We keep meeting contract packers and small food plants that still fill cartons by hand and can't pay for a big packing line. I want to sell them a robotic case packing cell, 40 a year. Packs arrive on one line and open cartons on another. The cell lifts a whole group of packs into a carton, checks the carton's code and sends it on, five cartons a minute over two shifts in a dry hall. One operator stands at the discharge end and can take rejects off by hand. A group is 380 x 280 x 200 mm and up to 10 kg, flat on top, always two rows, but the number of packs in it changes daily. The robot must carry 25 kg at its flange, gripper included, and have an ISO 9409-1 tool face. If power or air fails, the group mustn't drop.

Cartons are 460 x 358 x 345 mm, give or take 5 mm in width, and come from the erector with 175 mm flaps standing up. Their rollers are 552 mm high, the packs' rollers 757 mm. The two lines are parallel, run in opposite directions and have 1,250 mm between their frames. The bay is 5 x 4.5 m with 3 m of headroom. There's 230 V for up to 3 kW, and air at 6 bar. The fence and the robot's own controller cabinet, which has its own supply, come from elsewhere, so leave them out.

Parts and labour should stay under €60,000, robot included. The robot has to be our own build, because a bought one eats too much of that. We're frame builders and machinists. Our press brake folds 2 m at most, and I won't pay more than about €5,000 in tooling for any one part.

## Design

**What the group and the carton ask**

The carton is 452 x 350 mm inside, so a 380 x 280 mm group has 36 mm to spare at each end and 35 mm at each side. That is enough if the packs arrive in a known place and all four flaps are out of the way. Five cartons a minute leaves 12 s for each.

The group must also cross the cell above the parked flap spreader. With the cups at 1,550 mm, a 200 mm group passes about 55 mm above it. In the carton the cups are at 758 mm.

**An arm between the two lines**

A gantry would need about 2.0 m of travel across the lines, 1.0 m along them and 0.8 m vertically, on a frame straddling both conveyors. A six-axis arm would carry two drives that do nothing, since the packs always stay level. Cost settles it: a four-axis arm on a pedestal 540 mm square, which fits the 1,250 mm gap.

Two parallelograms of rods keep the wrist level, so only J1 to J4 need motors. The links are 820 and 675 mm. Their longest working stretch is above the pick point, where the wrist is 938 mm out from the shoulder and 824 mm above it. That is 1,249 mm of the 1,480 mm that the elbow's stops allow.

**Torque at each joint**

- **J2:** The worst case is the lower arm 72° forward with the forearm level. With estimated masses, (40 kg x 1.46 m + 29 x 0.93 + 42 x 0.38 + 9 x 0.78) x 9.81 gives about 1,060 N m. The 40 kg is payload plus wrist. A 3 kW servo and a 145.61:1 cycloidal reducer give 1,180 N m rated and 3,000 N m peak.
- **J3:** (40 x 0.675 + 29 x 0.15) x 9.81 is about 310 N m, against 580 N m rated.
- **J1:** It swings 128° between pick and carton. Doing that in 1.8 s at a top speed of 136°/s takes 2.8 rad/s². Even 100 kg m² would need only 280 N m of its 880 N m.
- **J4:** At the end of that ramp the load, 1.27 m from J1, is pulled at 7.2 m/s² outward and 3.5 m/s² along its path, 8.0 m/s² together. With 25 kg taken 0.6 m below the bearing, that puts 25 x 8.0 x 0.6 = 120 N m on a gearhead bearing good for 313 N m.

All four motors have brakes.

**Castings for the links, plate for the rods**

Milling the lower arm from solid would start with a block of 1,053 x 264 x 122 mm, or 92 kg of aluminium. A die-casting tool is out of reach at 40 a year. Sand casting needs only patterns and core boxes and gives a hollow arm with 8 mm walls.

Lower arm, forearm and wrist are A356, because their weight loads J2. Base and turret are ductile iron, since their weight doesn't. Their walls have 1.5° of draft. Turret, lower arm and forearm have core windows closed by small covers. Both reducer faces of the lower arm are cut in one holding, which keeps shoulder and elbow parallel.

The rods, elbow plate and rod bracket are milled from 30 mm 6061 plate. Each rod eye holds a sealed double-row bearing.

**Sixty cups for packs that keep changing**

A gripper with a few large cups would need resetting for each pack pattern. Two extruded bars carry 60 bellows cups of 32 mm over a field of 338 x 258 mm, and flow restrictors limit the loss at cups that miss a pack. Counted only over the bellows' 19 mm waist, 60 x 283 mm² x 0.06 MPa is about 1,020 N. A 10 kg group needs 98 N for its weight, and another 160 N to hold it by friction, taken as 0.5, against the swing's 8.0 m/s².

Each bar has two ejectors with non-return valves. The suction valve is open without power, so a power cut leaves the vacuum running while there's air; if air fails, the non-return valves stop air from coming in through the ejectors.

**Opening four flaps**

Fixed ploughs can spread the side flaps, but would push the leading one inward. Paddles on the gripper would use up payload. A column beside the conveyor therefore lowers three stainless paddles into the carton. Two sit on a spreader with a left- and right-hand screw, and each takes a corner: its blade leans out the leading flap, its wing a side flap. The third draws the trailing flap back.

The lifted parts weigh about 40 kg, or 400 N, against 3,500 N from the ball screw. The servo has a brake because a ball screw runs back under load.

The trailing paddle and carton stop only move between two ends, and the side clamp only has to press, so they use air cylinders instead of servos. The stop's 20 mm bar rises through the 38.9 mm gap between rollers to 38 mm above them. The clamp's stroke reaches down to a 333 mm wide carton, so a 5 mm variation needs no setting.

**Conveyors that fit the brake and the chain**

The side channels are folded from 3 mm S235 and bolted together in sections. The longest is 1,689 mm, inside the 2 m brake. Roller pitch is 88.9 mm, exactly seven links of 08B chain, so neighbouring rollers share a standard 24-link loop. Three 200 W gearmotors with built-in inverters drive the zones.

At the outfeed the chains run on the far side. The near edge has no guard there, and the operator can slide a reject onto a gravity section sloping at 7.5°.

Packs are picked from a belt table, which carries them flat while a servo-driven finger holds them back. HDPE guides narrow the lane to 290 mm, so the group lies within 5 mm of its place across the belt.

**Cables through a turning joint**

A loop outside the turret would swing about between two conveyors. Instead the leads run up the middle of J1's hollow reducer and twist over 550 mm between two rubber grips. At J1's farther stop they are turned by 100°, which is 182° per metre, and they are ordered to take 360°. From the turret a conduit follows the lower arm to the forearm. Two drag chains serve the lift beam, and a tray and a duct, both carried on the frames' lower rails, take the field cables to the console.

**Building and servicing it**

1. Weld the pedestal, then mill its top and make the base's threads in the same holding.
2. Fit base, J1 reducer, turret and leads, then the lower arm, forearm and wrist.
3. Shim the wrist bearings, fit the rods and check that the flange is level.
4. Add conduit and head, then the carton conveyor, the column, the reject slope, the packs' line and the console.

Reducers, servos, slides, rollers, cylinders and the console's controls are bought. The forearm box's cover has open-ended ports, so it lifts off with every lead in place.

**Check against the brief**

The changes named below aren't in the model that follows yet. The air tank, the sizing of J1's stop pins, the stronger linkage, the split cable tray and the pricing all hold up its release, and so does backup power in the robot's cabinet.

- **Five cartons a minute over two shifts:** to be tested. The planned sequence takes 9.0 s of the 12 s. The lift needs 0.85 s for its 136 mm at full speed, before acceleration. Life under two shifts isn't shown: it has to be worked out for the reducers, the twisting leads and the cast links.
- **25 kg at the flange:** J2 and J3 hold it within rated torque at full stretch, on estimated masses; motion to be tested. Head and group come to about 22 kg.
- **Tool face:** met, with the bolts, 50 mm pilot, pin and 100 mm rim of ISO 9409-1-80-6-M8. A rim of 106 mm would shut out tools that centre on it. At 100 mm only 6 mm is left outside the bolts' threads, too little for J4's zero hole, which is 7 mm deep, so that hole lies between two bolts.
- **No dropped group:** missed if air fails, also when a power cut stops the compressor, since cups that miss a pack leak on. The arm's air line needs a tank behind a non-return valve, and a pressure switch that makes the arm set the group down, for which the robot's cabinet needs backup power; the tank's size is to be worked out from the ejectors' air use. The grip is to be tested with power and air cut, including how long the vacuum lasts on leaky packs.
- **Carton width:** met, with 20 mm of clamp stroke left on the narrowest, 353 mm.
- **Code check:** to be tested, with a fixed reader on a post beside the outfeed.
- **Line heights and gap:** met, 552, 757 and 1,250 mm between the frames. The clamp's cylinder stands 196 mm into that gap.
- **Bay:** met, about 4.25 x 3.65 m over cables and switches. A single stop pin on the base would let the arm swing 170° either way, and so out of the bay past the infeed's end. Two pins therefore halt it about 8° beyond pick and carton, and the controller must limit J1 short of them. They and the turret's pin are still to be sized for a hit at full speed; until then only the controller surely keeps a fast arm in the bay.
- **Headroom:** met, 2.68 m with the forearm at its upper stop.
- **Electrical supply:** the motors fed from the console and its 24 V supply are rated at 2,490 W together; the draw is to be measured.
- **Air:** met, regulator, cylinders and ejectors are chosen for 6 bar.
- **Brake length:** missed. The longest side channel, 1,689 mm, fits the 2 m brake, but the cable tray's longer piece is 2,195 mm and must be split in two.
- **€60,000 and €5,000 tooling:** not costed; parts, labour, patterns and core boxes must be priced before release. Four axes, sand castings, air cylinders and standard chain loops serve both limits.

Three weak spots remain:

- The stops that limit the upper rod are for crashes only. J3's peak of 1,500 N m on a lever of about 140 mm puts nearly 11 kN on a rod eye, and the rest of the linkage is estimated to take only about a third of that torque unharmed. After a hard hit it must be inspected and levelled again. Rods, pins and plates must be made to take the full peak, and so must the rod bracket's foot on the turret; their sizes are to be worked out, and added weight has to fit J2's 120 N m of spare torque.
- The J2 and J3 reducer outputs are ordered with our own hole patterns, which must be agreed with the supplier before the lower arm is drilled.
- Rejects depend on the operator, as no pusher is fitted.

design.py (build123d, millimetres) builds the pieces and their assembly, and ends with product, the parts list, where each made piece names the folder of its shop programs. Part 1 of 7:

FILE: design.py
"""Robotic case packing cell: a four-axis linkage arm, a flap column, three conveyors and a console."""

import math
from bisect import bisect
from contextlib import contextmanager
from functools import cache, partial, wraps
from itertools import accumulate, product as each

from build123d import *


# ---------------------------------------------------------------- named sizes
UP, DOWN, RIGHT, LEFT, BACK, FRONT = (Vector(*v) for v in ((0, 0, 1), (0, 0, -1), (1, 0, 0), (-1, 0, 0), (0, 1, 0), (0, -1, 0)))
CUT = Mode.SUBTRACT
DRAFT = 1.5  # cast walls lean from the parting
PITCH = {3: 0.5, 4: 0.7, 5: 0.8, 6: 1, 8: 1.25, 10: 1.5, 12: 1.75, 16: 2}
CLEAR = {3: 3.4, 4: 4.5, 5: 5.5, 6: 6.6, 8: 9, 10: 11, 12: 13.5, 16: 18}
COUNTERBORE = {4: 8, 5: 10, 6: 11, 8: 14, 10: 18, 12: 20}
BEND_RADIUS = {1.5: 1.5, 2: 2.5, 3: 4, 4: 5, 5: 6, 6: 8, 8: 15}  # sheet edges have the brake's radii
CORNER_GAP, MITRE_GAP = 0.2, 0.45  # between the flanges at a box's corner, and at the root of one that is welded
PILOT_PLAY, LARGE_PLAY, PRESS, LIGHT_PRESS, CORE_BEYOND, LEAD_IN, SEAL_LEAD_IN = 0.04, 0.15, 0.08, 0.02, 3, 0.5, 1
DOWEL, DOWEL_IN, DOWEL_HOLE = 8, 10, 13  # how far a dowel enters each piece, and how deep its hole is
CLOCKING_HOLE = 8.1  # a reducer is located by its pilot; the dowel beside it only clocks it, and has play
CORD, GROOVE_DEPTH, GROOVE_W = 2.5, 1.9, 3.4  # the O-rings are squeezed 24 %
RIVET_NUTS = {3: (5, 6), 4: (6, 8), 6: (9, 12)}  # hole, and length when set

GREY, WHITE, BLACK, YELLOW = "#c6c8c2 paint", "#ecece8 paint", "#17181b paint", "#f2b20a paint"
BLUE, CUP_BLUE, GUIDE_BLUE = "#1673c8 paint", "#1a9be0 plastic", "#14189a plastic"
S235, DC01, C45, CRMO, V2A = "mild steel S235", "steel DC01", "steel C45", "alloy steel 42CrMo4", "stainless steel 304"
S355, IRON, A356, AL6061, AL6063, AL5052 = "structural steel S355", "ductile iron", "aluminium A356", "aluminium 6061-T6", "aluminium 6063-T6", "aluminium 5052-H32"

# Pedestal and the arm's skeleton. In the arm's pieces x points forward, y along the shoulder axis, z up.
ROBOT_X, ROBOT_Y = 745, 1005
PEDESTAL, PEDESTAL_H, PEDESTAL_TOP, PEDESTAL_LEG, PEDESTAL_APRON, PEDESTAL_SOLE = 540, 790, 20, 80, 60, 12
J1_POSE, FOREARM_DIP = 14, 6
SHOULDER = Vector(195, 0, 570)
LOWER_ARM, FOREARM, WRIST_REACH = 820, 675, 135
RANGES = {"J1": (-45, 100), "J2": (-32.2, 72.2), "J3": (-73.6, 45), "upper rod": (-29.8, 89.3)}  # from each joint's zero to its two stops; the upper rod turns by J2 + J3
J1_STOP_R, J2_STOP_R, J2_STOP_ANGLES = 172, 175, (177, -15)
# Radius and angle of the forearm's pins. The lower arm meets the first two, the upper rod's eye the last and the first.
FOREARM_PINS = ((150, 152), (135, -10), (168, -1))
STOP_EAR_R, STOP_SLEEVE, STOP_BUFFER = 24, (24, 24), (36, 40)  # across and long
REAR_PIVOT, FRONT_PIVOT = Vector(-240, 0, 88), Vector(120, 0, 125)  # the short sides of the two parallelograms

# Base and turret
BASE_FOOT, BASE_LUG, BASE_DECK, BASE_PCD = 442, 28, 190, 500
BASE_BOLTS = [corner + side for corner in (45, 135, 225, 315) for side in (-5, 5)]
TURRET_UNDER, TURRET_DECK, TURRET_R, TURRET_PCD, TURRET_SEAT = 237, 327, 145, 233, 290
TURRET_BOLTS = [side * angle for side in (1, -1) for angle in (62, 80, 98, 116, 134)]
J1_CARRIER, J1_CARRIER_PCD, J1_RING, J1_CASE, J1_BORE, J1_SEAL = 199, 172, 185, 210, 60, 58
MODULE, PINION_TEETH, GEAR_TEETH, J1_UNIT_RATIO = 2, 25, 75, 36.75
J1_TWIST, CABLE_TUBE_L, GRIP_BORE, GRIP_L, GRIP_SQUEEZE = 550, 160, 50, 30, 1  # J1_TWIST: the leads' free length on J1's axis, from grip to grip
J1_MOTOR_X = -MODULE * (PINION_TEETH + GEAR_TEETH) / 2
GEAR_Z, GEAR_WIDTH, BACKLASH = 272, 24, 0.15
HOUSING_R, HOUSING_FACE, J2_MOTOR_Y, J3_MOTOR_Y = 137, -71, 15, 62
NECK_ROWS = [(300, 44, 138, -66, 66, 4, 0), (345, 46, 178, -66, 68, 4, 0), (410, 58, 268, -66, 64, 4, 0), (472, 72, 302, -65, 34, 4, 0), (545, 80, 312, -62, 10, 4, 0)]

# Cycloidal reducers of shoulder and elbow: output, case body, flange, flange from and to, length, case circle, case screw, circle and angle of the output's dowel.
# Ring is the bore of the O-ring on the output face. Flange, ratio and the case's sixteen holes are those of the series;
# the outputs are ordered tapped to the lower arm's patterns
RV125 = dict(out=170, body=186, flange=222, z0=22, z1=38, length=88, pcd=204, m=10, dowel=(130, 270), ring=160, ratio=145.61)
RV60 = dict(out=135, body=140, flange=183, z0=18, z1=30, length=70, pcd=166, m=8, dowel=(94, 60), ring=116, ratio=121)
CASE_HOLES = 16
# Servos by frame: pilot, bolt circle, screw, flange, stator, brake and encoder lengths, shaft and its length, key, thread in the shaft's end
SERVO = {130: dict(pilot=110, pcd=145, m=8, flange=12, stator=130, brake=40, encoder=30, shaft=22, out=55, key=6, end=6),
         110: dict(pilot=95, pcd=130, m=8, flange=12, stator=140, brake=38, encoder=30, shaft=19, out=50, key=6, end=6),
         80: dict(pilot=70, pcd=90, m=5, flange=8, stator=88, brake=34, encoder=26, shaft=16, out=35, key=5, end=5),
         60: dict(pilot=50, pcd=70, m=4, flange=7, stator=80, brake=0, encoder=24, shaft=14, out=30, key=5),
         40: dict(pilot=30, pcd=46, m=3, flange=5, stator=72, brake=0, encoder=22, shaft=8, out=22, key=3)}
DRAW_BOLT, DRAW_GRIP = 25, 12  # the screw that draws an input gear against its shaft's end, and the web under its head

# Links: rows of (along, from, to across, from, to along the joint axes, fullness, parting)
ARM_OUTER, ARM_INNER, ARM_PARTING, ARM_WALL = -197, -75, -136, 8
SHOULDER_HUB_R, ELBOW_HUB_R, RECESS_FLOOR, STUB_FLOOR = 132, 101, -144, -138
ARM_ROWS = [(*row, -194, -79, 6, ARM_PARTING) for row in ((0, -125, 125), (60, -128, 114), (126, -124, 86), (232, -114, 42), (380, -106, 14), (540, -98, 22), (704, -88, 58), (770, -88, 79), (820, -89, 89))]
ARM_WINDOWS = [(-36, 250), (-33, 610)]
ARM_CLAMP_PADS = [(-60, 215), (-48, 590)]
FOREARM_HUB_R, FOREARM_TIP_R, FOREARM_TIP_HALF = 104, 45, 45
FOREARM_ROWS = [(x, low, high, -half, half, 4.5, 0) for x, low, high, half in ((0, -97, 97, 61), (70, -101, 96, 61), (150, -85, 93, 59), (270, -62, 86, 54), (450, -44, 70, 47), (600, -39, 50, 42), (675, -39, 39, 40))]
FOREARM_WINDOWS = [(200, 7), (500, 11)]
BOX_PADS, BOX_FLOOR = (135, 245), 108
WINDOW, WINDOW_BOSS, WINDOW_PCD = 46, 82, 64  # core windows on the far side
WRIST_HALF, WRIST_GAP, WRIST_UNDER, WRIST_DRUM_R, WRIST_PILOT, J4_PCD = 80, 58, -92, 94, 110, 126
J4_OUTPUT, FLANGE_D, FLANGE_T = -154, 100, 23
LINK_T, EYE_D, ROD_W, PLATE_INNER = 30, 68, 32, -205
ROD_BEARING, PLATE_BEARING, WRIST_BEARING = (20, 47, 20.6), (35, 72, 27), (35, 72, 17)  # 3204, 3207, 6207
PIN_FLANGE, PIN_FLANGE_T, PIN_PCD, PIN_GAP, EYE_SHOULDER, EYE_PCD = 58, 12, 42, 14, 4, 58
REAR_ROD_Y, UPPER_ROD_Y = PLATE_INNER + PIN_GAP, -WRIST_HALF - PIN_GAP - LINK_T
CAP_T, HUB_CAP, HUB_PCD = 10, 98, 86

# Suction head
TOOL_TUBE, TOOL_WALL, TOOL_TUBE_L, TOOL_FLANGE_T, TOOL_NECK, HEAD_PLATE_T = 50, 8, 301, 12, 20, 10
BAR_W, BAR_H, BAR_L, BAR_WALL, BAR_Y, END_CAP_T, EJECTOR_CAP_T = 130, 57, 350, 8, 73, 10, 15
PRODUCTS = (380, 280, 200)  # the group that the head lifts
CUP_PITCH, CUP_ROW_PITCH, CUPS_A_ROW, CUP_H = 34, 40, 10, 57

# Conveyors. In their pieces x runs with the flow, and y from the tips of the side's flanges inward.
ROLLER_D, ROLLER_PITCH, AXLE_D, AXLE_Z = 50, 88.9, 12, 527
LINE_W, SIDE_FLANGE, SIDE_T, SIDE_H, SIDE_Z = 700, 40, 3, 225, 325
SIDE_TOP, WEB_Y = SIDE_Z + SIDE_H, SIDE_FLANGE - SIDE_T
INFEED, LOADING, OUTFEED, TABLE, REAR = 19, 8, 16, 12, 19  # sections, in roller pitches
LOADING_X, OUTFEED_X, LINE_END = (n * ROLLER_PITCH for n in accumulate((INFEED, LOADING, OUTFEED)))
REAR_X, REAR_Y, REAR_RISE = 1320, 1950, 205
CHAIN_TRACKS, CHAIN_W, CHAIN_SEAT, CHAIN_H = (58, 80), 11, 14.6, 11.8  # 08B on ten teeth
DRIVE_Z, DRIVE_TIES, TIE, TIE_Z = 245, 97, 40, 360  # gearmotors and ties
LEG, LEG_FOOT, SOLE_T, BRACE_Z = 50, 70, 20, 125
MAIN_LEGS, REAR_LEGS, CONSOLE_POSTS, POST_H = (95, 1600, 3770), (-920, 970), (3900, 4100), 700
GUARD_W, LOW_GUARD, HIGH_GUARD, COMB, NECK_SLOT, FITTING_Y = 94, 16, 38, 55, 28, 20.5
GUIDE_L, GUIDE_H, GUIDE_Z, GUIDE_POST, GUIDE_SPACER, GUIDE_T = 2200, 60, 675, 25, 42, 26  # the spacers bring the guides 4 mm in front of the chain guards
NEAR_GUIDE, FAR_GUIDE = (205, (1085, 1660, 2185)), (0, (400, 1180, 1950))  # where each starts, and its posts
GUIDE_FACE = FITTING_Y - 3 + GUIDE_POST / 2 + GUIDE_SPACER + GUIDE_T
STOP_X, STOP_STROKE, CLAMP_X, CLAMP_STROKE, CARTON_EYE_Z = 22 * ROLLER_PITCH, 50, 1755, 175, 600  # the loading station's stop
CLAMP_GRIP, CLAMP_PAD_T, JAW_T = 150, 5, 12  # after this travel the clamp stalls on the carton, with the rest of its stroke in hand
DUCT_X, DUCT, DUCT_Y = 2170, (100, 40), (200, 2655)  # the cables' way between the two lines
HOUSING, HOUSING_DEPTH, MAIN_HOUSING_X, REAR_HOUSINGS = 190, 80, 2950, (830, 1120)
CARTON, CARTON_FLAP, CARTON_WALL = (460, 358, 345), 175, 4
CARTON_AT = (2862, GUIDE_FACE + 0.5 + CARTON[1] / 2)
SLOPE_X, SLOPE_Y, SLOPE_Z, SLOPE_ANGLE, SLOPE_L, SLOPE_W = 2812, -8, 538, 7.5, 900, 784
SLOPE_H, SLOPE_FLANGE, SLOPE_PITCH, SLOPE_ROLLERS, SLOPE_LEGS, SLOPE_RAIL_Z = 100, 30, 98, 9, (-775, -65), 170
READER_X, READER_Z, READER_ARM, READER_POST = 3580, 460, 667, 485

# Column. In its pieces x is measured from its middle, y from its front, z from the floor.
COLUMN_X, COLUMN_Y, COLUMN_W, COLUMN_D, COLUMN_T, COLUMN_Z = 1710, -230, 240, 120, 5, (90, 1445)
RAIL_X, RAIL_Y, RAIL_Z, RAIL_L, RAIL_HOLES = 87, 100, 660, 740, 60
LIFT_SCREW_Y, LIFT_LEAD, LIFT_GEAR, SUPPORT_Z, SUPPORT_H, BUFFER_H = 35, 10, 3, (690, 1360), 28, 21  # inside the column
CARRIAGE_Z, CARRIAGE_Y, CARRIAGE_T, BEAM_X, BEAM_H, BEAM_T = 1085, 130, 12, (-485, 600), 190, 8
SWITCH_Z, STAY_Z, STAY_H, STAY_T, STAY_FOOT, STAY_BOLTS = (765, 1295), 420, 160, 6, (136, 8), (-45, 45)
STAY_X = COLUMN_T + (STAY_T - COLUMN_W) / 2
TRAVERSE_AT, SPREADER_OFFSET, SPREADER_TIP, SPREADER_Z = (175, 1130), -35, 632, 1220
# Ball screw modules: length, width, base height, screw height and diameter, lead, carriage top and length, where the carriages stand, servo
WIDE_MODULE = dict(length=380, width=80, base=15, axis=47, screw=16, lead=10, top=85, carriage=100, at=(135,), frame=60)
SLIM_MODULE = dict(length=710, width=42, base=20, axis=46, screw=12, lead=5, top=68, carriage=60, at=(220, 490), frame=40)
MODULE_END, MODULE_NECK, BRACKET_T, PADDLE_T = 25, 40, 8, 3
PADDLE_DROP, PADDLE_SET, WING_L, WING_DROP, FLAP_PUSH = 125, 31, 110, 105, 30  # the paddles lean each flap out by so much
FLAP_X, FLAP_Y, FLAP_Z, FLAP_STROKE, FLAP_CARRIAGE, FLAP_TOP = -432, 95, 1203, 100, 80, 44  # the trailing flap's cylinder lies behind the column

# Console. In its pieces x is measured from its middle, y from its back, z from its underside.
CONSOLE_X, CONSOLE_Z, CONSOLE_W, CONSOLE_D, CONSOLE_H, CONSOLE_T = 4028, 218, 326, 230, 607, 1.5
DOOR_D, HOOD_H, DOOR_GASKET, DOOR_GASKET_GAP = 20, 40, 5, 3.5  # the door squeezes its foam gasket by 30 %
POLE_AT, POLE_D, POLE_WALL, TRAY_ARM, TRAY_ARM_ANGLE, TRAY_ARM_Z, TRAY_ANGLE = (-53, -118), 35, 2, 160, -130, 674, -15
SCREEN_AT, SCREEN, SCREEN_TILT = (-118, -225, 984), (324, 36, 224), 15


# ---------------------------------------------------------------- the list of pieces, and features for BuildPart
PIECES, MAKERS, CUTS, TAPPED, CUT_NOW = {}, {}, {}, [], []


def register(name, make, **facts):
    """Enters a piece in the parts list; its threads are listed with it, and its holes and spot faces in CUTS."""
    @cache
    @wraps(make)
    def built():
        TAPPED.clear()
        CUT_NOW.clear()
        part = make()
        CUTS[name] = list(CUT_NOW)
        if TAPPED:
            PIECES[name]["threads"] = list(TAPPED)
        return part
    PIECES[name], MAKERS[name], built.piece = facts, built, name
    return built


def made(name, material, finish, **more):
    return partial(register, name, folder=name.lower().replace(" ", "_"), material=material, finish=finish, **more)


def bought(name, sold_as, finish, grams, material="steel", **more):
    return partial(register, name, bought=sold_as, finish=finish, grams=grams, material=material, **more)


def plane_at(point, normal, x=None):
    return Plane(Vector(point), x_dir=x or (BACK if abs(Vector(normal).X) > 0.9 else RIGHT), z_dir=normal)


def facing(point, normal, x=None):
    return plane_at(point, normal, x).location


def grid(xs, ys, zs):
    return [Vector(*p) for p in each(*(v if isinstance(v, (tuple, list)) else (v,) for v in (xs, ys, zs)))]


def both(size, about=0):
    return about - size, about + size


def around(count, first=0):
    return [first + 360 * k / count for k in range(count)]


def ring(centre, normal, pcd, angles):
    plane = plane_at(centre, normal)
    return [plane.from_local_coords((pcd / 2 * math.cos(math.radians(a)), pcd / 2 * math.sin(math.radians(a)), 0)) for a in angles]


def shifted(points, by):
    return [Vector(p) + Vector(by) for p in points]


def at_y(point, y):
    return Vector(point.X, y, point.Z)


def outline(corners):
    """A face from corners (x, y) or (x, y, radius)."""
    ends, edges = [], []
    for k, corner in enumerate(corners):
        here, radius = Vector(*corner[:2]), corner[2] if len(corner) > 2 else 0
        back, on = ((Vector(*corners[i % len(corners)][:2]) - here).normalized() for i in (k - 1, k + 1))
        if radius:
            half = math.acos(back.dot(on)) / 2
            reach = radius / math.tan(half)
            ends.append((here + back * reach, here + on * reach))
            edges.append(Edge.make_three_point_arc(ends[-1][0], here + (back + on).normalized() * (radius / math.sin(half) - radius), ends[-1][1]))
        else:
            ends.append((here, here))
    edges += [Edge.make_line(a[1], b[0]) for a, b in zip(ends, ends[1:] + ends[:1]) if (a[1] - b[0]).length > 1e-6]
    face = Face(Wire(edges))
    return face if face.normal_at().Z > 0 else -face


def box_outline(x, y, radius=0):
    return outline([(x[0], y[0], radius), (x[1], y[0], radius), (x[1], y[1], radius), (x[0], y[1], radius)])


def wrapped(circles):
    """The face inside a taut band round circles (x, y, radius), counter-clockwise; a negative radius hollows the outline."""
    runs = []
    for (xa, ya, ra), (xb, yb, rb) in zip(circles, circles[1:] + circles[:1]):
        turn = math.atan2(yb - ya, xb - xa) - math.acos((ra - rb) / math.hypot(xb - xa, yb - ya))
        out = Vector(math.cos(turn), math.sin(turn))
        runs.append((Vector(xa, ya) + out * ra, Vector(xb, yb) + out * rb))
    edges = []
    for (a, b), (c, _) in zip(runs, runs[1:] + runs[:1]):
        edges += [Edge.make_line(a, b), Edge.make_tangent_arc(b, b - a, c)]
    return Face(Wire(edges))


def prism(plane, face, length, mode=Mode.ADD, taper=0):
    """Extrudes a face that is drawn in the plane's own coordinates."""
    extrude(plane * face, amount=abs(length), dir=plane.z_dir * math.copysign(1, length), taper=taper, mode=mode)


def drafted(plane, face, length, mode=Mode.ADD):
    """The same with casting draft; a negative length runs against the plane's normal."""
    extrude(plane * (face if length > 0 else -face), amount=abs(length), taper=DRAFT, mode=mode)


def block(x, y, z, mode=Mode.ADD, radius=0):
    prism(Plane.XY.offset(z[0]), box_outline(sorted(x), sorted(y), radius), z[1] - z[0], mode)


def listed(points):
    return [Vector(p) for p in (points if isinstance(points, list) else [points])]


def boss(points, normal, d, length, mode=Mode.ADD):
    """Cylinders that stand on the points."""
    with Locations(*[facing(p, normal) for p in listed(points)]):
        Cylinder(d / 2, length, align=(Align.CENTER, Align.CENTER, Align.MIN), mode=mode)


def drill(points, normal, d, depth, kind="hole"):
    """Holes into the face that has this outward normal; those of the kind "fit" are H7."""
    boss(points, -Vector(normal), d, depth, CUT)
    CUT_NOW.extend((kind, p, Vector(normal), d, depth) for p in listed(points))


def fit(points, normal, d, depth):
    drill(points, normal, d, depth, "fit")


def seat(point, normal, d, depth, lead_in=LEAD_IN):
    """An H7 bore with a chamfer at its mouth."""
    fit(point, normal, d, depth)
    turned([(0, 0), (d / 2 + lead_in, 0), (d / 2, -lead_in), (0, -lead_in)], point, normal, CUT)
    CUT_NOW.append(("lead-in", Vector(point), Vector(normal), d, lead_in))


def zero_hole(point, normal):
    """One of two reamed holes across a joint."""
    drill(Vector(point) + Vector(normal) * 2, normal, 6, 9, "zero hole")


def spot_face(points, normal, d, height=8):
    """Takes away what stands above the points, within this diameter."""
    drill(shifted(listed(points), Vector(normal) * height), normal, d, height, "spot face")


def thread(point, normal, m, depth, male=False, pitch=None):
    start, end = Vector(point), Vector(point) - Vector(normal) * depth
    TAPPED.append({"male": male, "d": m, "pitch": pitch or PITCH[m], "from": [round(v, 3) for v in start], "to": [round(v, 3) for v in end]})


def core_diameter(m, pitch=None):
    return round(m - (pitch or PITCH[m]) + 0.01, 1)


def tap(points, normal, m, depth, through=False, pitch=None):
    """Tapped holes; a blind one is drilled three pitches deeper than its thread."""
    drill(points, normal, m, depth, "through thread" if through else "thread")
    if not through:
        boss(points, -Vector(normal), core_diameter(m), depth + CORE_BEYOND * PITCH[m], CUT)
    for p in listed(points):
        thread(p, normal, m, depth, pitch=pitch)


def rivet_holes(points, normal, m, t):
    """Sheet that is too thin for a thread takes rivet nuts."""
    drill(points, normal, RIVET_NUTS[m][0], t, "rivet nut")


def slots(points, normal, d, depth, along):
    """Slots that reach by the vector along to either side of the points."""
    for p in listed(points):
        prism(plane_at(p, normal, along), wrapped([(x, 0, d / 2) for x in both(along.length)]), -depth, CUT)


def counterbore(points, normal, m, head_depth, depth):
    drill(points, normal, COUNTERBORE[m], head_depth, "counterbore")
    drill(points, normal, CLEAR[m], depth)


def turned(profile, point=(0, 0, 0), normal=UP, mode=Mode.ADD):
    """Revolves a half section of (radius, height) corners about the normal through the point."""
    plane = plane_at(point, normal)
    revolve(plane.location * (Plane.XZ * outline(profile)), Axis(plane.origin, plane.z_dir), mode=mode)


def hexagon(point, normal, across, length, mode=Mode.ADD):
    prism(plane_at(point, normal), outline([(across / math.sqrt(3) * math.cos(math.radians(a)), across / math.sqrt(3) * math.sin(math.radians(a))) for a in around(6)]), length, mode)


def folded(plane, line, t, length):
    """Bent sheet: one face follows the line, the thickness lies to its left, and the bends have the brake's radius."""
    points = [Vector(*p) for p in line]
    ways = [(b - a).normalized() for a, b in zip(points, points[1:])]
    near, far = [], []
    for p, a, b in zip(points, ways[:1] + ways, ways + ways[-1:]):
        q, turn = p + UP.cross(a + b) * (t / (1 + a.dot(b))), a.cross(b).Z
        bend = abs(turn) > 1e-6
        near.append((p.X, p.Y, bend * (BEND_RADIUS[t] + t * (turn > 0))))
        far.append((q.X, q.Y, bend * (BEND_RADIUS[t] + t * (turn < 0))))
    prism(plane, outline(near + far[::-1]), length)


def closed_corners(corners, depth, t):
    """Beyond their bends, both flanges of each corner (x, y) run on until their inner edges almost meet."""
    relief = BEND_RADIUS[t] + 1.5 * t
    inward = lambda at, *by: [at - math.copysign(v, at) for v in by]
    for x, y in corners:
        block(inward(x, 0, t), inward(y, t + CORNER_GAP, relief), (relief, depth))
        block(inward(x, t + CORNER_GAP, relief), inward(y, 0, t), (relief, depth))


def tray(width, height, depth, t, ends=(True, True)):
    """A sheet face on z = 0 with flanges folded up at both sides and at the ends named."""
    corner, w, h = BEND_RADIUS[t] + 1.5 * t, width / 2, height / 2
    low, high = -h + corner * ends[0], h - corner * ends[1]
    folded(Plane.XZ.offset(-high), [(-w, depth), (-w, 0), (w, 0), (w, depth)], t, high - low)
    if any(ends):
        folded(Plane.YZ.offset(corner - w), [(-h, depth)] * ends[0] + [(-h, 0), (h, 0)] + [(h, depth)] * ends[1], t, width - 2 * corner)
    closed_corners(each(both(w), [y for y, end in zip(both(h), ends) if end]), depth, t)


def mitred_tray(width, height, depth, t):
    """A tray without corner reliefs: bends and flanges meet in a mitre, whose V is welded tight from outside and dressed."""
    for inset, mode in ((0, Mode.ADD), (t, CUT)):
        with BuildPart(mode=Mode.PRIVATE) as solid:
            block(both(width / 2 - inset), both(height / 2 - inset), (inset, depth))
            fillet(solid.edges().group_by(Axis.Z)[0], BEND_RADIUS[t] + t - inset)
        add(solid.part, mode=mode)
    root, lip = BEND_RADIUS[t] + t, t + MITRE_GAP
    for x, y in each((-1, 1), (-1, 1)):
        prism(Plane.XY, outline([(x * (width / 2 - a), y * (height / 2 - b)) for a, b in ((root, root), (t, lip), (0, lip), (0, 0), (lip, 0), (lip, t))]), depth, CUT)


def box_tube(w, h, wall, length):
    """Stock hollow section, w along x and h along y, from z = 0 up."""
    prism(Plane.XY, box_outline(both(w / 2), both(h / 2), 2 * wall), length)
    prism(Plane.XY, box_outline(both(w / 2 - wall), both(h / 2 - wall), wall), length, CUT)


def round_tube(d, wall, length):
    turned([(d / 2 - wall, 0), (d / 2, 0), (d / 2, length), (d / 2 - wall, length)])


def gear_outline(teeth, backlash=BACKLASH):
    """Involute teeth at 20 degrees, the first one on +x."""
    pitch = MODULE * teeth / 2
    base, root, tip = pitch * math.cos(math.radians(20)), pitch - 1.25 * MODULE, pitch + MODULE
    involute = lambda r: math.tan(math.acos(base / r)) - math.acos(base / r)
    half = lambda r: (math.pi * MODULE / 2 - backlash) / (2 * pitch) + involute(pitch) - involute(max(r, base))
    point = lambda r, a: Vector(r * math.cos(a), r * math.sin(a))
    radii, edges = [root + (tip - root) * k / 6 for k in range(7)], []
    for a in map(math.radians, around(teeth)):
        gap = a + math.pi / teeth
        edges += [Edge.make_spline([point(r, a - half(r)) for r in radii]),
                  Edge.make_three_point_arc(point(tip, a - half(tip)), point(tip, a), point(tip, a + half(tip))),
                  Edge.make_spline([point(r, a + half(r)) for r in radii[::-1]]),
                  Edge.make_three_point_arc(point(root, a + half(root)), point(root, gap), point(root, 2 * gap - a - half(root)))]
    return Face(Wire(edges))


# ---------------------------------------------------------------- lofted bodies of the cast links
def section(x, y0, y1, z0, z1, n, mid, slope):
    """The outline across X at x: y0 to y1 wide at height mid, z0 to z1 high; n is how full it is. Both halves lean in by the draft."""
    y, half, edges = (y0 + y1) / 2, (y1 - y0) / 2, []
    for high in (z1 - mid, z0 - mid):
        lean = min(slope * abs(high), 0.6 * half)
        turns = [k * math.pi / 400 for k in range(401)]
        rise = [abs(math.sin(t)) ** (2 / n) if 0 < k < 400 else 0 for k, t in enumerate(turns)]
        fine = [Vector(x, y + (half - lean * r) * math.copysign(abs(math.cos(t)) ** (2 / n), math.cos(t)), mid + high * r) for t, r in zip(turns, rise)]
        run = [0, *accumulate((b - a).length for a, b in zip(fine, fine[1:]))]
        spots = [(bisect(run, s := run[-1] * k / 16) - 1, s) for k in range(1, 16)]
        points = [fine[0], *(fine[i] + (fine[i + 1] - fine[i]) * ((s - run[i]) / (run[i + 1] - run[i])) for i, s in spots), fine[-1]]
        ways = [Vector(0, -lean, way * high).normalized() * (run[-1] / 16) for way in (1, -1)]
        edges.append(Edge.make_spline(points, ways, parameters=list(range(17)), scale=False))
    return Wire(edges)


def row_at(rows, x):
    """The row at x, on curves that pass through the given rows and never overshoot them."""
    rates = [[(v - u) / (b[0] - a[0]) for u, v in zip(a, b)] for a, b in zip(rows, rows[1:])]
    slopes = [rates[0], *([2 * p * q / (p + q) if p * q > 0 else 0 for p, q in zip(a, b)] for a, b in zip(rates, rates[1:])), rates[-1]]
    k = min(max(bisect([r[0] for r in rows], x) - 1, 0), len(rows) - 2)
    h = rows[k + 1][0] - rows[k][0]
    t = (x - rows[k][0]) / h
    return [(1 + 2 * t) * (1 - t) ** 2 * a + t * (1 - t) ** 2 * h * p + t * t * (3 - 2 * t) * b + t * t * (t - 1) * h * q for a, b, p, q in zip(rows[k], rows[k + 1], slopes[k], slopes[k + 1])]


def lofted(rows, at, wall=0, span=None, count=14):
    """A smooth solid along the plane's X through the rows; with a wall, the room inside it over that span."""
    start, end = span or (rows[0][0], rows[-1][0])
    wires = []
    for k in range(count):
        row = row_at(rows, start + (end - start) * k / (count - 1))
        ahead = row_at(rows, row[0] + 1)
        lean = [math.hypot(1, ahead[i] - row[i]) for i in range(1, 5)]
        sizes = [row[i + 1] + wall * lean[i] * (-1) ** i for i in range(4)]
        wires.append(at * section(row[0], *sizes, *row[5:], math.tan(math.radians(DRAFT)) * max(lean[:2])))
    return Solid.make_loft(wires)


UPRIGHT = Plane((0, 0, 0), x_dir=UP, z_dir=BACK)


def cast_boss(point, normal, d, length, mode=Mode.ADD):
    """A round boss or core print that tapers away from the point."""
    turned([(0, 0), (d / 2, 0), (d / 2 - length * math.tan(math.radians(2)), length), (0, length)], point, normal, mode)


def cast_hub(point, radius, near, far, edge=6):
    """A hub about y that is widest at the point, on the parting, and reaches to y = near and y = far."""
    lean, a, b = math.tan(math.radians(DRAFT)), near - point[1], far - point[1]
    turned([(0, a), (radius + a * lean, a, edge), (radius, 0), (radius - b * lean, b, edge), (0, b)], point, BACK)


def stop_ear(hub, pin):
    """An ear from a hub to a stop pin; it stands on the parting and reaches the hub's face."""
    drafted(Plane.XZ, wrapped([(hub.X, hub.Z, STOP_EAR_R + 2), (pin.X, pin.Z, STOP_EAR_R)]), 3 - HOUSING_FACE)


def tooling_holes(points, near, far, sunk):
    """Mouth, normal, diameter and depth of holes along y whose screws hold a casting while it is bored."""
    return [(at_y(p, y), way, d, depth) for way, y in ((FRONT, near), (BACK, far)) for d, depth in ((sunk, 6), (CLEAR[6], (far - near) / 2 + 1)) for p in points]


def cut_tooling_holes(holes):
    """Each ends in the drill's point."""
    for mouth, way, d, depth in holes:
        turned([(0, 0), (d / 2, 0), (d / 2, -depth), (0, -depth - 0.3 * d)], mouth, way, CUT)


def stop_hole(points, normal):
    tap(points, normal, 16, 29)


# ---------------------------------------------------------------- standard parts
HEADS = {"ISO4762": ("Cap screw", {3: (5.5, 3), 4: (7, 4), 5: (8.5, 5), 6: (10, 6), 8: (13, 8), 10: (16, 10), 12: (18, 12), 16: (24, 16)}),
         "ISO7380": ("Button screw", {3: (5.7, 1.65), 4: (7.6, 2.2), 5: (9.5, 2.75), 6: (10.5, 3.3), 8: (14, 4.4)}),
         "ISO4017": ("Hex bolt", {6: (10, 4), 8: (13, 5.3), 10: (16, 6.4), 16: (24, 10)})}
NUTS = {"ISO4032": ("Nut", {4: (7, 3.2), 5: (8, 4.7), 6: (10, 5.2), 8: (13, 6.8), 10: (16, 8.4)}), "ISO4035": ("Lock nut", {16: (24, 8)})}
WASHERS = {6: (6.4, 12, 1.6), 8: (8.4, 16, 1.6), 12: (13, 24, 2.5)}  # ISO 7089
CAP, BUTTON, HEX = HEADS


def make_screw(standard, m, length):
    across, high = HEADS[standard][1][m]
    with BuildPart() as screw:
        turned([(0, -length), (m / 2 - 0.4, -length), (m / 2, 0.4 - length), (m / 2, 0), (0, 0)])
        if standard == HEX:
            hexagon((0, 0, 0), UP, across, high)
        elif standard == BUTTON:
            turned([(0, 0), (across / 2, 0), (across / 2, 0.2 * high), (0.42 * m, high), (0, high)])
        else:
            boss((0, 0, 0), UP, across, high)
        if standard != HEX:
            hexagon((0, 0, high), DOWN, (0.8 if standard == CAP else 0.55) * m, 0.5 * high, CUT)
    return screw.part


def make_dowel(d, length):
    with BuildPart() as dowel:
        turned([(0, 0), (0.4 * d, 0), (d / 2, d / 10), (d / 2, length - d / 10), (0.4 * d, length), (0, length)])
    return dowel.part


for _length in (2 * DOWEL_IN, 40):
    register(f"Dowel {DOWEL}x{_length}", partial(make_dowel, DOWEL, _length), bought=f"ISO2338 {DOWEL}x{_length}")


def make_nut(standard, m):
    across, high = NUTS[standard][1][m]
    with BuildPart() as nut:
        hexagon((0, 0, 0), UP, across, high)
        drill((0, 0, 0), DOWN, m, high)
    return nut.part


def make_sleeve(bore, outer, length):
    with BuildPart() as sleeve:
        boss((0, 0, 0), UP, outer, length)
        drill((0, 0, 0), DOWN, bore, length)
    return sleeve.part


for _m, _size in WASHERS.items():
    register(f"Washer M{_m}", partial(make_sleeve, *_size), bought=f"ISO7089 M{_m}")
make_stop_sleeve = bought("Stop sleeve", "steel spacer sleeve 24 x 16.5 x 24", "blackened steel", 45)(partial(make_sleeve, 16.5, *STOP_SLEEVE))
make_stop_buffer = bought("Stop buffer", "rubber buffer sleeve 36 x 23.6 x 40", "#e2dfd0 plastic", 28, "rubber NBR")(partial(make_sleeve, 23.6, *STOP_BUFFER))


def make_cable_tie(bundle):
    """Drawn taut round circles (x, y, radius), with its head on the first."""
    x, y, r = bundle[0]
    with BuildPart() as tie:
        prism(Plane.XY.offset(-2.4), wrapped([(x, y, r + 1.2) for x, y, r in bundle]), 4.8)
        block((x + r, x + r + 6), both(3, y), both(3.5))
        prism(Plane.XY.offset(-4), wrapped(bundle), 8, CUT)
    return tie.part


BUNDLE = [(4.2, -4.2), (4.2, 4.2), (-4.2, 4.2), (-4.2, -4.2)]  # four leads side by side
make_short_cable_tie = bought("Cable tie", "cable tie 4.8 x 120", "white plastic", 0.6, "PA6")(partial(make_cable_tie, [(*at, 4) for at in BUNDLE]))


SADDLE_HALF, SADDLE_H, SADDLE_SEAT, SADDLE_BRIDGE = 7, 10, 3, 2.5
BUNDLE_Z, BUNDLE_BEND = SADDLE_H + BUNDLE[1][1] + 4, 36  # the bundle's middle above a saddle's foot, and the radius of its bends


@bought("Tie saddle", "screw-on saddle 16 x 14 for cable ties 4.8, M4", "white plastic", 1.5, "PA6")
def make_tie_saddle():
    """The bundle runs along x, and its tie passes under the bridge."""
    with BuildPart() as saddle:
        block(both(8), both(SADDLE_HALF), (0, SADDLE_H), radius=2)
        block(both(2.7), both(SADDLE_HALF), both(1, SADDLE_H - SADDLE_BRIDGE - 1), CUT)
        counterbore((0, 0, SADDLE_H), UP, 4, SADDLE_H - SADDLE_SEAT, SADDLE_H)
    return saddle.part


SADDLE_LOOP = [(*at, 4) for at in BUNDLE] + [(x, SADDLE_H - SADDLE_BRIDGE - BUNDLE_Z + 0.5, 0.5) for x in both(SADDLE_HALF)]
make_saddle_tie = bought("Saddle tie", "cable tie 4.8 x 160", "white plastic", 0.8, "PA6")(partial(make_cable_tie, SADDLE_LOOP))


def make_grommet(hole, t):
    r = hole / 2
    with BuildPart() as grommet:
        turned([(r - 1.6, -t - 3), (r - 0.4, -t - 3), (r + 0.5, -t - 0.5), (r + 0.5, -t), (r, -t), (r, 0), (r + 2.5, 0), (r + 2.5, 2, 1), (r - 1.6, 2, 1)])
    return grommet.part


def make_bearing_ring(size, inner):
    """One ring of a sealed bearing; balls and seals are drawn with the outer ring."""
    bore, outer, width = size
    land = bore / 2 + (outer - bore) / 6
    raceway = lambda r: [(r, 0.3 * width), (r - 1.5, 0.4 * width), (r - 1.5, 0.6 * width), (r, 0.7 * width)]
    with BuildPart() as race:
        if inner:
            turned([(bore / 2, 0), (land, 0), *raceway(land), (land, width), (bore / 2, width)])
        else:
            lip = outer / 2 - (outer - bore) / 7
            turned([(land + 0.05, 0.6), (lip, 0.6), (lip, 0), (outer / 2, 0), (outer / 2, width), (lip, width), (lip, width - 0.6), (land + 0.05, width - 0.6), *raceway(land + 0.05)[::-1]])
    return race.part


for _name, _size, _sold, _grams in (("Rod", ROD_BEARING, "double-row angular contact ball bearing 3204-2RS", 160), ("Plate", PLATE_BEARING, "double-row angular contact ball bearing 3207-2RS", 440), ("Wrist", WRIST_BEARING, "ball bearing 6207-2RS", 290)):
    bought(f"{_name} bearing inner ring", _sold, "steel", round(0.35 * _grams))(partial(make_bearing_ring, _size, True))
    bought(f"{_name} bearing outer ring", _sold, "steel", round(0.65 * _grams))(partial(make_bearing_ring, _size, False))


def servo_bolts(frame, point=(0, 0, 0), normal=UP):
    return ring(point, normal, SERVO[frame]["pcd"], around(4, 45))


def servo_body(frame):
    """The frame's square, with its corners cut back for the bolts."""
    h, c = frame / 2, frame / 2 - SERVO[frame]["pcd"] / 2 / math.sqrt(2) + SERVO[frame]["m"] + 1
    return outline([(sx * x, sy * y) for sx, sy in ((1, 1), (-1, 1), (-1, -1), (1, -1)) for x, y in ((h, h - c), (h - c, h - c), (h - c, h))[::sx * sy]])


def make_servo_stator(frame):
    """Flange on z = 0, housing above it with the stator bore, and the power socket toward +y."""
    s = SERVO[frame]
    with BuildPart() as stator:
        block(both(frame / 2), both(frame / 2), (0, s["flange"]), radius=frame / 10)
        prism(Plane.XY, servo_body(frame), s["stator"])
        boss((0, 0, 0), DOWN, s["pilot"] - PILOT_PLAY, 3)
        boss((0, frame / 2, s["stator"] - 0.2 * frame), BACK, 0.22 * frame, 0.12 * frame)
        drill(servo_bolts(frame), DOWN, CLEAR[s["m"]], s["flange"])
        boss((0, 0, s["flange"] + 8), UP, 0.56 * frame + 1, s["stator"] - s["flange"] - 18, CUT)
        boss((0, 0, -3), UP, s["shaft"] + 6.1, s["stator"] + 3, CUT)
    return stator.part


def make_servo_rotor(frame):
    """Keyed shaft, magnet core, and the tail that carries brake disc and encoder."""
    s = SERVO[frame]
    with BuildPart() as rotor:
        boss((0, 0, 0), DOWN, s["shaft"], s["out"])
        boss((0, 0, -8), UP, s["shaft"] + 6, s["stator"] + 8)
        boss((0, 0, s["flange"] + 10), UP, 0.56 * frame, s["stator"] - s["flange"] - 22)
        boss((0, 0, s["stator"]), UP, 0.6 * s["shaft"], s["brake"] + 10)
        if s["brake"]:
            boss((0, 0, s["stator"] + 4), UP, 0.55 * frame, 5)
        block((0, s["shaft"] / 2 + 0.4 * s["key"]), both(s["key"] / 2), (2 - s["out"], -12))
        if "end" in s:
            tap((0, 0, -s["out"]), DOWN, s["end"], 16)
    return rotor.part


def make_servo_brake(frame):
    s = SERVO[frame]
    with BuildPart() as brake:
        prism(Plane.XY.offset(s["stator"]), servo_body(frame), s["brake"])
        boss((0, 0, s["stator"]), UP, 0.55 * frame + 3, 9.3, CUT)
        boss((0, 0, s["stator"]), UP, 0.6 * s["shaft"] + 2, s["brake"], CUT)
    return brake.part


def make_servo_encoder(frame):
    s = SERVO[frame]
    z, r = s["stator"] + s["brake"], 0.38 * frame
    with BuildPart() as encoder:
        turned([(0.3 * s["shaft"] + 0.5, 0), (r, 0), (r, s["encoder"], 5), (0, s["encoder"]), (0, 11), (0.3 * s["shaft"] + 0.5, 11)], (0, 0, z))
        boss((0, r - 3, z + s["encoder"] / 2 - 2), BACK, 12, 0.12 * frame + 3)
    return encoder.part


for _frame, _sold, _grams in ((130, "AC servo motor 130 frame 3 kW 9.55 N m 3000 rpm with 24 V brake 16 N m and 23-bit absolute encoder", 11500),
                              (110, "AC servo motor 110 frame 1.8 kW 6 N m 3000 rpm with 24 V brake 8 N m and 23-bit absolute encoder", 8400),
                              (80, "AC servo motor 80 frame 750 W 2.4 N m 3000 rpm with 24 V brake 3.2 N m and 23-bit absolute encoder", 3400),
                              (60, "AC servo motor 60 frame 400 W 1.27 N m 3000 rpm with 17-bit absolute encoder", 1300),
                              (40, "AC servo motor 40 frame 100 W 0.32 N m 3000 rpm with 17-bit absolute encoder", 500)):
    _braked = bool(SERVO[_frame]["brake"])
    bought(f"Servo {_frame} stator", _sold, BLACK, round(_grams * (0.58 if _braked else 0.73)))(partial(make_servo_stator, _frame))
    bought(f"Servo {_frame} rotor", _sold, "steel", round(_grams * 0.23))(partial(make_servo_rotor, _frame))
    bought(f"Servo {_frame} encoder", _sold, "black plastic", round(_grams * 0.04), "PA6")(partial(make_servo_encoder, _frame))
    if _braked:
        bought(f"Servo {_frame} brake", _sold, BLACK, round(_grams * 0.15))(partial(make_servo_brake, _frame))


def keyed_bore(frame, top, depth):
    """Takes a servo's shaft and key, from z = top down."""
    s = SERVO[frame]
    seat((0, 0, top), UP, s["shaft"], depth)
    block((0, s["shaft"] / 2 + 0.4 * s["key"] + 0.4), both(s["key"] / 2), (top - depth, top), CUT)


def drawn_hub(frame, reach):
    """In the servo's frame: a keyed bore whose floor the shaft's end meets, and the way for the draw bolt from z = -reach."""
    s = SERVO[frame]
    keyed_bore(frame, -8, s["out"] - 8)
    counterbore((0, 0, -reach), DOWN, s["end"], reach - s["out"] - DRAW_GRIP, reach - s["out"])


MOTOR_RING = {frame: SERVO[frame]["pilot"] + 6 for frame in (130, 110)}


def o_ring_groove(bore):
    """Inner and outer diameter and depth of the groove in a face, for an O-ring of this bore."""
    return bore - 0.4, bore - 0.4 + 2 * GROOVE_W, GROOVE_DEPTH


def face_groove(bore, point, normal):
    inner, outer, deep = o_ring_groove(bore)
    turned([(inner / 2, 0), (inner / 2, -deep), (outer / 2, -deep), (outer / 2, 0)], point, normal, CUT)


def spigot_groove(seat, at):
    """Corners of the groove round a spigot that enters this seat."""
    r, floor = (seat - LARGE_PLAY) / 2, seat / 2 - GROOVE_DEPTH
    return [(r, at - GROOVE_W / 2), (floor, at - GROOVE_W / 2), (floor, at + GROOVE_W / 2), (r, at + GROOVE_W / 2)]


def grease_ports(points, normal, wall):
    """Inlet and outlet of a gear room."""
    drill(points, normal, core_diameter(6), wall)
    tap(points, normal, 6, 10)


def servo_seat(frame, point, normal, depth=5):
    """Pilot, O-ring groove and tapped holes for a servo's flange."""
    seat(point, normal, SERVO[frame]["pilot"], depth)
    face_groove(MOTOR_RING[frame], point, normal)
    tap(servo_bolts(frame, point, normal), normal, SERVO[frame]["m"], 15)


def make_o_ring(bore):
    with BuildPart() as seal:
        Torus((bore + CORD) / 2, CORD / 2)
    return seal.part


def make_spigot_ring(seat):
    """An O-ring as it lies stretched in a spigot's groove."""
    return make_o_ring(seat - GROOVE_DEPTH - CORD)


for _bore in sorted({*MOTOR_RING.values(), J1_RING, RV125["ring"], RV60["ring"]}):
    register(f"O-ring {_bore}", partial(make_o_ring, _bore), bought=f"ORING {_bore}x{CORD}")


@bought("Grease nipple", "grease nipple DIN 71412 A M6", "zinc steel", 3)
def make_grease_nipple():
    with BuildPart() as nipple:
        turned([(0, -6), (3, -6), (3, 3), (2.3, 5), (3.25, 7, 1), (2.2, 9.5), (0, 9.5)])
        hexagon((0, 0, 0), UP, 7, 3)
        thread((0, 0, 0), UP, 6, 6, True)
    return nipple.part


def make_set_screw(m, length):
    with BuildPart() as screw:
        turned([(0, -length), (m / 2 - 0.8, -length), (m / 2, 0.8 - length), (m / 2, 0), (0, 0)])
        hexagon((0, 0, 0), DOWN, m / 2, m / 2, CUT)
    return screw.part


register("Grease plug, with sealant", partial(make_set_screw, 6, 8), bought="ISO4026 M6x8")
for _m, _length in ((5, 6), (8, 16)):
    register(f"Set screw M{_m}x{_length}, thread lock", partial(make_set_screw, _m, _length), bought=f"ISO4026 M{_m}x{_length}")


def make_rivet_nut(m):
    """Flush head on z = 0."""
    d, length = RIVET_NUTS[m]
    with BuildPart() as nut:
        boss((0, 0, 0), DOWN, d, length)
        drill((0, 0, 0), UP, m + 0.8, length - 1.5 * m)
        tap((0, 0, 1.5 * m - length), UP, m, 1.5 * m, True)
    return nut.part


for _m, (_d, _length) in RIVET_NUTS.items():
    bought(f"Rivet nut M{_m}", f"knurled blind rivet nut M{_m} with flush head", "zinc steel", round(0.004 * _d * _d * _length, 1))(partial(make_rivet_nut, _m))


# ---------------------------------------------------------------- pedestal
LEG_AT = (PEDESTAL - PEDESTAL_LEG) / 2 - 5

SOLE_ANCHORS = [Vector(64, 0, PEDESTAL_SOLE), Vector(0, 64, PEDESTAL_SOLE)]  # for M12 anchors, outside the frame and free from above
BASE_DOWELS = ring((0, 0, 0), UP, BASE_PCD, (45, 225))  # reamed through base and pedestal together
ANCHOR_D, ANCHOR_L, ANCHOR_SPIGOT, ANCHOR_PLAY = 60, J1_TWIST + 2 * GRIP_L - TURRET_DECK, 56, 1  # the tube that holds the fixed cable grip under J1
LEAD_WINDOW, LEAD_WINDOW_X = 120, -115  # the leads' way down from the socket, within the base's rim


@made("Pedestal top", S235, BLACK)
def make_pedestal_top():
    """The base's seat is milled flat within 0.05, and gets its threads and dowel holes, after the pedestal is welded."""
    with BuildPart() as plate:
        block(both(PEDESTAL / 2), both(PEDESTAL / 2), (0, PEDESTAL_TOP), radius=10)
        drill((0, 0, 0), DOWN, ANCHOR_SPIGOT + ANCHOR_PLAY, PEDESTAL_TOP)
        drill((LEAD_WINDOW_X, 0, 0), DOWN, LEAD_WINDOW, PEDESTAL_TOP)
        tap(ring((0, 0, PEDESTAL_TOP), UP, BASE_PCD, BASE_BOLTS), UP, 16, PEDESTAL_TOP, True)
        fit(shifted(BASE_DOWELS, UP * PEDESTAL_TOP), UP, DOWEL, PEDESTAL_TOP)
    return plate.part


def make_tube(w, h, wall, length):
    with BuildPart() as tube:
        box_tube(w, h, wall, length)
    return tube.part


TUBES = {}


def tube_piece(name, w, h, wall, length, finish=GREY, material=S235):
    """A plain length of hollow section."""
    TUBES[name] = (w, h, wall, length)
    return made(name, material, finish)(partial(make_tube, w, h, wall, length))


make_pedestal_leg = tube_piece("Pedestal leg", PEDESTAL_LEG, PEDESTAL_LEG, 4, PEDESTAL_H - PEDESTAL_TOP - PEDESTAL_SOLE, BLACK)
make_pedestal_rail = tube_piece("Pedestal rail", PEDESTAL_APRON, PEDESTAL_APRON, 4, 2 * LEG_AT - PEDESTAL_LEG, BLACK)


@made("Pedestal sole", S235, BLACK)
def make_pedestal_sole():
    with BuildPart() as sole:
        block((-46, 85), (-46, 85), (0, PEDESTAL_SOLE), radius=8)
        drill(SOLE_ANCHORS + [Vector(0, 0, PEDESTAL_SOLE)], UP, 14, PEDESTAL_SOLE)
    return sole.part


# ---------------------------------------------------------------- base and J1
BASE_PORT_X, BASE_PORT_Z = -BASE_FOOT / 2 + 4, 88  # the connector port at the back
BASE_PORT_SCREWS = grid(BASE_PORT_X, both(70), both(36, BASE_PORT_Z))
J1_CARRIER_BOLTS, DECK_T = around(9), 38
J1_CARRIER_DOWEL, J1_CASE_DOWEL = ring((0, 0, 0), UP, J1_CARRIER_PCD, [20])[0], Vector(TURRET_PCD / 2, 0, 0)
BASE_STOP_ANGLES = (RANGES["J1"][0] + 170, RANGES["J1"][1] + 190)  # the turret's pin lies opposite the arm, and meets a buffer 10 degrees before their centres would
BASE_STOPS, TURRET_STOP = ring((0, 0, BASE_DECK), UP, 2 * J1_STOP_R, BASE_STOP_ANGLES), Vector(-J1_STOP_R, 0, TURRET_UNDER)
DECK_HOLES = ring((0, 0, BASE_DECK + 3), UP, 236, around(8, 22.5))  # they hold the casting on the mill, outside the seal


@cache
def base_skin():
    with BuildPart() as skin:
        drafted(Plane.XY.offset(-4), box_outline(both(BASE_FOOT / 2), both(BASE_FOOT / 2), 42), 22)
        for corner in around(4, 45):
            drafted(Plane.XY.offset(10).rotated((0, 0, corner)), box_outline((190, 274), both(46), 20), BASE_LUG - 8)
        turned([(0, 10), (208, 10), (207, 36, 8), (166, 62, 30), (149, 95, 50), (146, BASE_DECK + 3, 8), (0, BASE_DECK + 3)])
        drafted(Plane.XY.offset(10), box_outline((-BASE_FOOT / 2 - 6, -100), both(88), 10), 138)
        for angle in BASE_STOP_ANGLES:
            drafted(Plane.XY.offset(10).rotated((0, 0, angle)), wrapped([(x, 0, STOP_EAR_R + 3) for x in (110, J1_STOP_R)]), BASE_DECK - 7)
    return skin.part


@cache
def base_core():
    """The room under the deck, with prints below, through the deck and through the connector port."""
    with BuildPart() as core:
        turned([(0, -34), (189, -34), (191, -4), (190, 26, 8), (157, 50, 30), (137, 90, 50), (135, BASE_DECK - DECK_T, 10), (36, BASE_DECK - DECK_T), (34, BASE_DECK + 33), (0, BASE_DECK + 33)])
        prism(Plane.YZ.offset(-250), box_outline(both(58), both(44, BASE_PORT_Z), 12), 140)
        prism(Plane.XZ.offset(-100), outline([(-275, -4), (BASE_PORT_X, -4), (BASE_PORT_X, 160), (-270, 160)]), 200)
    return core.part


@made("Base", IRON, BLACK)
def make_base():
    with BuildPart() as base:
        add(base_skin())
        add(base_core(), mode=CUT)
        block(both(300), both(300), (-10, 0), CUT)
        spot_face((0, 0, BASE_DECK), UP, 300, 4)
        spot_face(BASE_STOPS, UP, 70, 4)
        stop_hole(BASE_STOPS, UP)
        seat((0, 0, BASE_DECK), UP, J1_CARRIER, 4)
        seat((0, 0, BASE_DECK - 4), UP, 80, 10)  # for the lip seal
        fit(J1_CARRIER_DOWEL + UP * (BASE_DECK - 4), UP, DOWEL, DOWEL_HOLE)
        tap(ring((0, 0, BASE_DECK - 4), UP, J1_CARRIER_PCD, J1_CARRIER_BOLTS), UP, 10, 23)
        face_groove(J1_RING, (0, 0, BASE_DECK - 4), UP)
        drill(DECK_HOLES, UP, CLEAR[6], DECK_T + 3)
        spot_face(ring((0, 0, BASE_LUG), UP, BASE_PCD, BASE_BOLTS), UP, 30, 6)
        drill(ring((0, 0, BASE_LUG), UP, BASE_PCD, BASE_BOLTS), UP, CLEAR[16], BASE_LUG)
        fit(shifted(BASE_DOWELS, UP * (BASE_LUG + 2)), UP, DOWEL, BASE_LUG + 2)
        zero_hole((0, TURRET_R + 2, BASE_DECK - 16), BACK)
        tap(BASE_PORT_SCREWS, LEFT, 5, 11)
    return base.part


SOCKET_Z, BATTERY_Z = -20, 21
SOCKET_CUT_OUT, SOCKET_HOLES = (82, 35), grid(0, both(103 / 2), both(32 / 2))  # the panel face of a size 16B bulkhead housing, with four M4
PLUG_SCREWS = shifted(SOCKET_HOLES, UP * SOCKET_Z)
BATTERY_POSTS = grid(both(35), both(15), 0)


@made("Connector plate", DC01, BLACK)
def make_connector_plate():
    """Closes the base's port."""
    with BuildPart() as plate:
        prism(Plane.YZ, box_outline(both(82), both(54), 8), -3)
        drill(grid(0, both(70), both(36)), RIGHT, CLEAR[5], 3)
        prism(Plane.YZ, box_outline(both(SOCKET_CUT_OUT[0] / 2), both(SOCKET_CUT_OUT[1] / 2, SOCKET_Z), 3), -3, CUT)
        rivet_holes(shifted(PLUG_SCREWS, LEFT * 3), LEFT, 4, 3)
        tap(grid(0, both(35), both(15, BATTERY_Z)), RIGHT, 3, 3, True)
    return plate.part


# What rises through J1: diameter, y at the socket, and place in the two grips. All are PUR robot leads rated for 360 degrees of torsion a metre each way;
# the loom is a braided sleeve in which the forearm's leads and air tube lie loose.
J1_LEADS = {"loom": (22, 0, (0, -9)), "J1 power": (9, 31, (-9, 14)), "J1 encoder": (6, 19, (-17, 4)), "J2 power": (9, -31, (9, 14)), "J2 encoder": (6, -19, (17, 4))}
LEAD_BOW, LEAD_BOW_R, LEAD_LEAN = 24, 150, 25  # the leads bow outward in the base, which is their slack for twisting


@bought("Robot socket", "heavy-duty bulkhead connector with flange gasket and cable grip, size 16B, keyed: 4 x 4 motor poles 16 A, 24 signal poles, one 8 mm air contact", "grey plastic", 460, "aluminium")
def make_robot_socket():
    with BuildPart() as socket:
        prism(Plane.YZ, box_outline(both(57), both(22), 5), -4)
        prism(Plane.YZ, box_outline(both(46), both(21.5), 5), -28)
        prism(Plane.YZ.offset(-28), box_outline(both(42.5), both(17.5), 3), 16, CUT)
        prism(Plane.YZ, box_outline(both(40), both(17), 3), 34)
        for d, y, _ in J1_LEADS.values():
            drill((34, y, 0), RIGHT, d, 23)
        drill(SOCKET_HOLES, RIGHT, CLEAR[4], 4)
    return socket.part


def make_board(length, width, holes, pegs=()):
    with BuildPart() as board:
        block(both(length / 2), both(width / 2), (0, 1.6))
        drill(holes, DOWN, 3.2, 1.6)
        for peg in pegs:
            boss(peg, UP, 2.65, 1.6, CUT)
    return board.part


BATTERY_BOARD, VALVE_BOARD = (80, 40), (80, 50)
VALVE_POSTS, CELL_PEGS = grid(both(35), both(20), 0), [(-23.25, 11, 0), (23.25, -1, 0)]  # the pegs are those of an AA cell holder
make_battery_board = made("Battery board", "FR4", "green")(partial(make_board, *BATTERY_BOARD, BATTERY_POSTS, CELL_PEGS))
make_valve_board = made("Valve board", "FR4", "green")(partial(make_board, *VALVE_BOARD, VALVE_POSTS))


@bought("Board spacer", "hexagon spacer M3 x 8, male and female", "brass", 2, "brass")
def make_board_spacer():
    with BuildPart() as spacer:
        hexagon((0, 0, 0), UP, 5.5, 8)
        boss((0, 0, 0), DOWN, 3, 3)
        thread((0, 0, 0), UP, 3, 3, True)
        tap((0, 0, 8), UP, 3, 6, True)
    return spacer.part


@bought("J1 lip seal", "rotary shaft seal 58 x 80 x 8 NBR", "black rubber", 30, "rubber NBR")
def make_j1_lip_seal():
    with BuildPart() as seal:
        turned([(40, 0), (40, 8), (37.5, 8), (37.5, 2), (33, 2), (32.5, 7), (J1_SEAL / 2 - 0.15, 6), (31.5, 0)])
    return seal.part


RING_AT = 8  # how far a reducer's O-ring lies within its seat
RV100C = "hollow cycloidal reducer RV-100C, ratio 36.75, 980 N m, with main bearings, seals and centre gear"


@bought("J1 reducer carrier", RV100C, "steel", 12600)
def make_j1_reducer_carrier():
    with BuildPart() as carrier:
        turned([(36, 0), ((J1_CARRIER - LARGE_PLAY) / 2, 0), ((J1_CARRIER - LARGE_PLAY) / 2, 9), (97, 9), (97, 72), (45.1, 72), (45.1, 54.1), (50.1, 54.1), (50.1, 44), (36, 44)])
        counterbore(ring((0, 0, 72), UP, J1_CARRIER_PCD, J1_CARRIER_BOLTS), UP, 10, 12, 72)
        drill(J1_CARRIER_DOWEL, DOWN, CLOCKING_HOLE, DOWEL_HOLE)
    return carrier.part


@bought("J1 reducer case", RV100C, "steel", 4900)
def make_j1_reducer_case():
    with BuildPart() as case:
        body = (J1_CASE - LARGE_PLAY) / 2
        turned([(97.05, -41), (body, -41), (body, -22), (125, -22), (125, 0), (body, 0), *spigot_groove(J1_CASE, RING_AT), (body, 21), (97.05, 21)])
        tap(ring((0, 0, 0), UP, TURRET_PCD, TURRET_BOLTS), UP, 10, 22, True)
        drill(J1_CASE_DOWEL, UP, CLOCKING_HOLE, DOWEL_HOLE)
    return case.part


make_j1_reducer_ring = bought("J1 reducer O-ring", RV100C, "black rubber", 4, "rubber NBR")(partial(make_spigot_ring, J1_CASE))


@bought("J1 centre gear", RV100C, "steel", 2500)
def make_j1_centre_gear():
    with BuildPart() as gear:
        prism(Plane.XY.offset(1), gear_outline(GEAR_TEETH), GEAR_WIDTH - 2)
        boss((0, 0, 1), DOWN, 90, 42.9)
        boss((0, 0, -41.9), UP, 100, 9.9)
        drill((0, 0, GEAR_WIDTH), UP, J1_BORE + 4, 70)
    return gear.part


PINION_L, PINION_HUB = TURRET_DECK - 8 - GEAR_Z, 40
PINION_TIP = MODULE * (PINION_TEETH + 2) / 2
PINION_BLANK = [(11, 0), (PINION_TIP, 0), (PINION_TIP, GEAR_WIDTH), (PINION_HUB / 2, GEAR_WIDTH), (PINION_HUB / 2, PINION_L), (11 + LEAD_IN, PINION_L), (11, PINION_L - LEAD_IN)]


@made("J1 pinion", CRMO, "steel")
def make_j1_pinion():
    with BuildPart() as pinion:
        prism(Plane.XY, gear_outline(PINION_TEETH), GEAR_WIDTH)
        boss((0, 0, 0), UP, PINION_HUB, PINION_L)
        keyed_bore(130, PINION_L, PINION_L)
    return pinion.part


def make_end_washer(d, m):
    with BuildPart() as washer:
        boss((0, 0, 0), UP, d, WASHER_T)
        drill((0, 0, 0), DOWN, CLEAR[m], WASHER_T)
    return washer.part


def make_turned(profile):
    with BuildPart() as part:
        turned(profile)
    return part.part


WASHER_T = 4
TUBE_MOUTH = 1.5  # the chamfer where leads and grips enter the two tubes


def tube_bore(top, foot):
    """Corners of the bore that takes a cable grip, from its upper mouth to its lower."""
    r = GRIP_BORE / 2
    return [(r + TUBE_MOUTH, top), (r, top - TUBE_MOUTH), (r, foot + TUBE_MOUTH), (r + TUBE_MOUTH, foot)]


TURNED = {"Cable tube": [(J1_SEAL / 2 - 1, -CABLE_TUBE_L), (J1_SEAL / 2, 3 - CABLE_TUBE_L), (J1_SEAL / 2, -27), ((J1_BORE + PRESS) / 2, -24), ((J1_BORE + PRESS) / 2, 0), (33, 0), (33, 4), *tube_bore(4, -CABLE_TUBE_L)],
          # Its spigot lines the hole in the pedestal's top, and its shoulder is fillet-welded under it.
          "Anchor tube": [(ANCHOR_D / 2, -ANCHOR_L), (ANCHOR_D / 2, -PEDESTAL_TOP), (ANCHOR_SPIGOT / 2, -PEDESTAL_TOP), (ANCHOR_SPIGOT / 2, 0), *tube_bore(0, -ANCHOR_L)]}
make_pinion_washer = made("Pinion washer", S235, "blackened steel")(partial(make_end_washer, 32, 6))
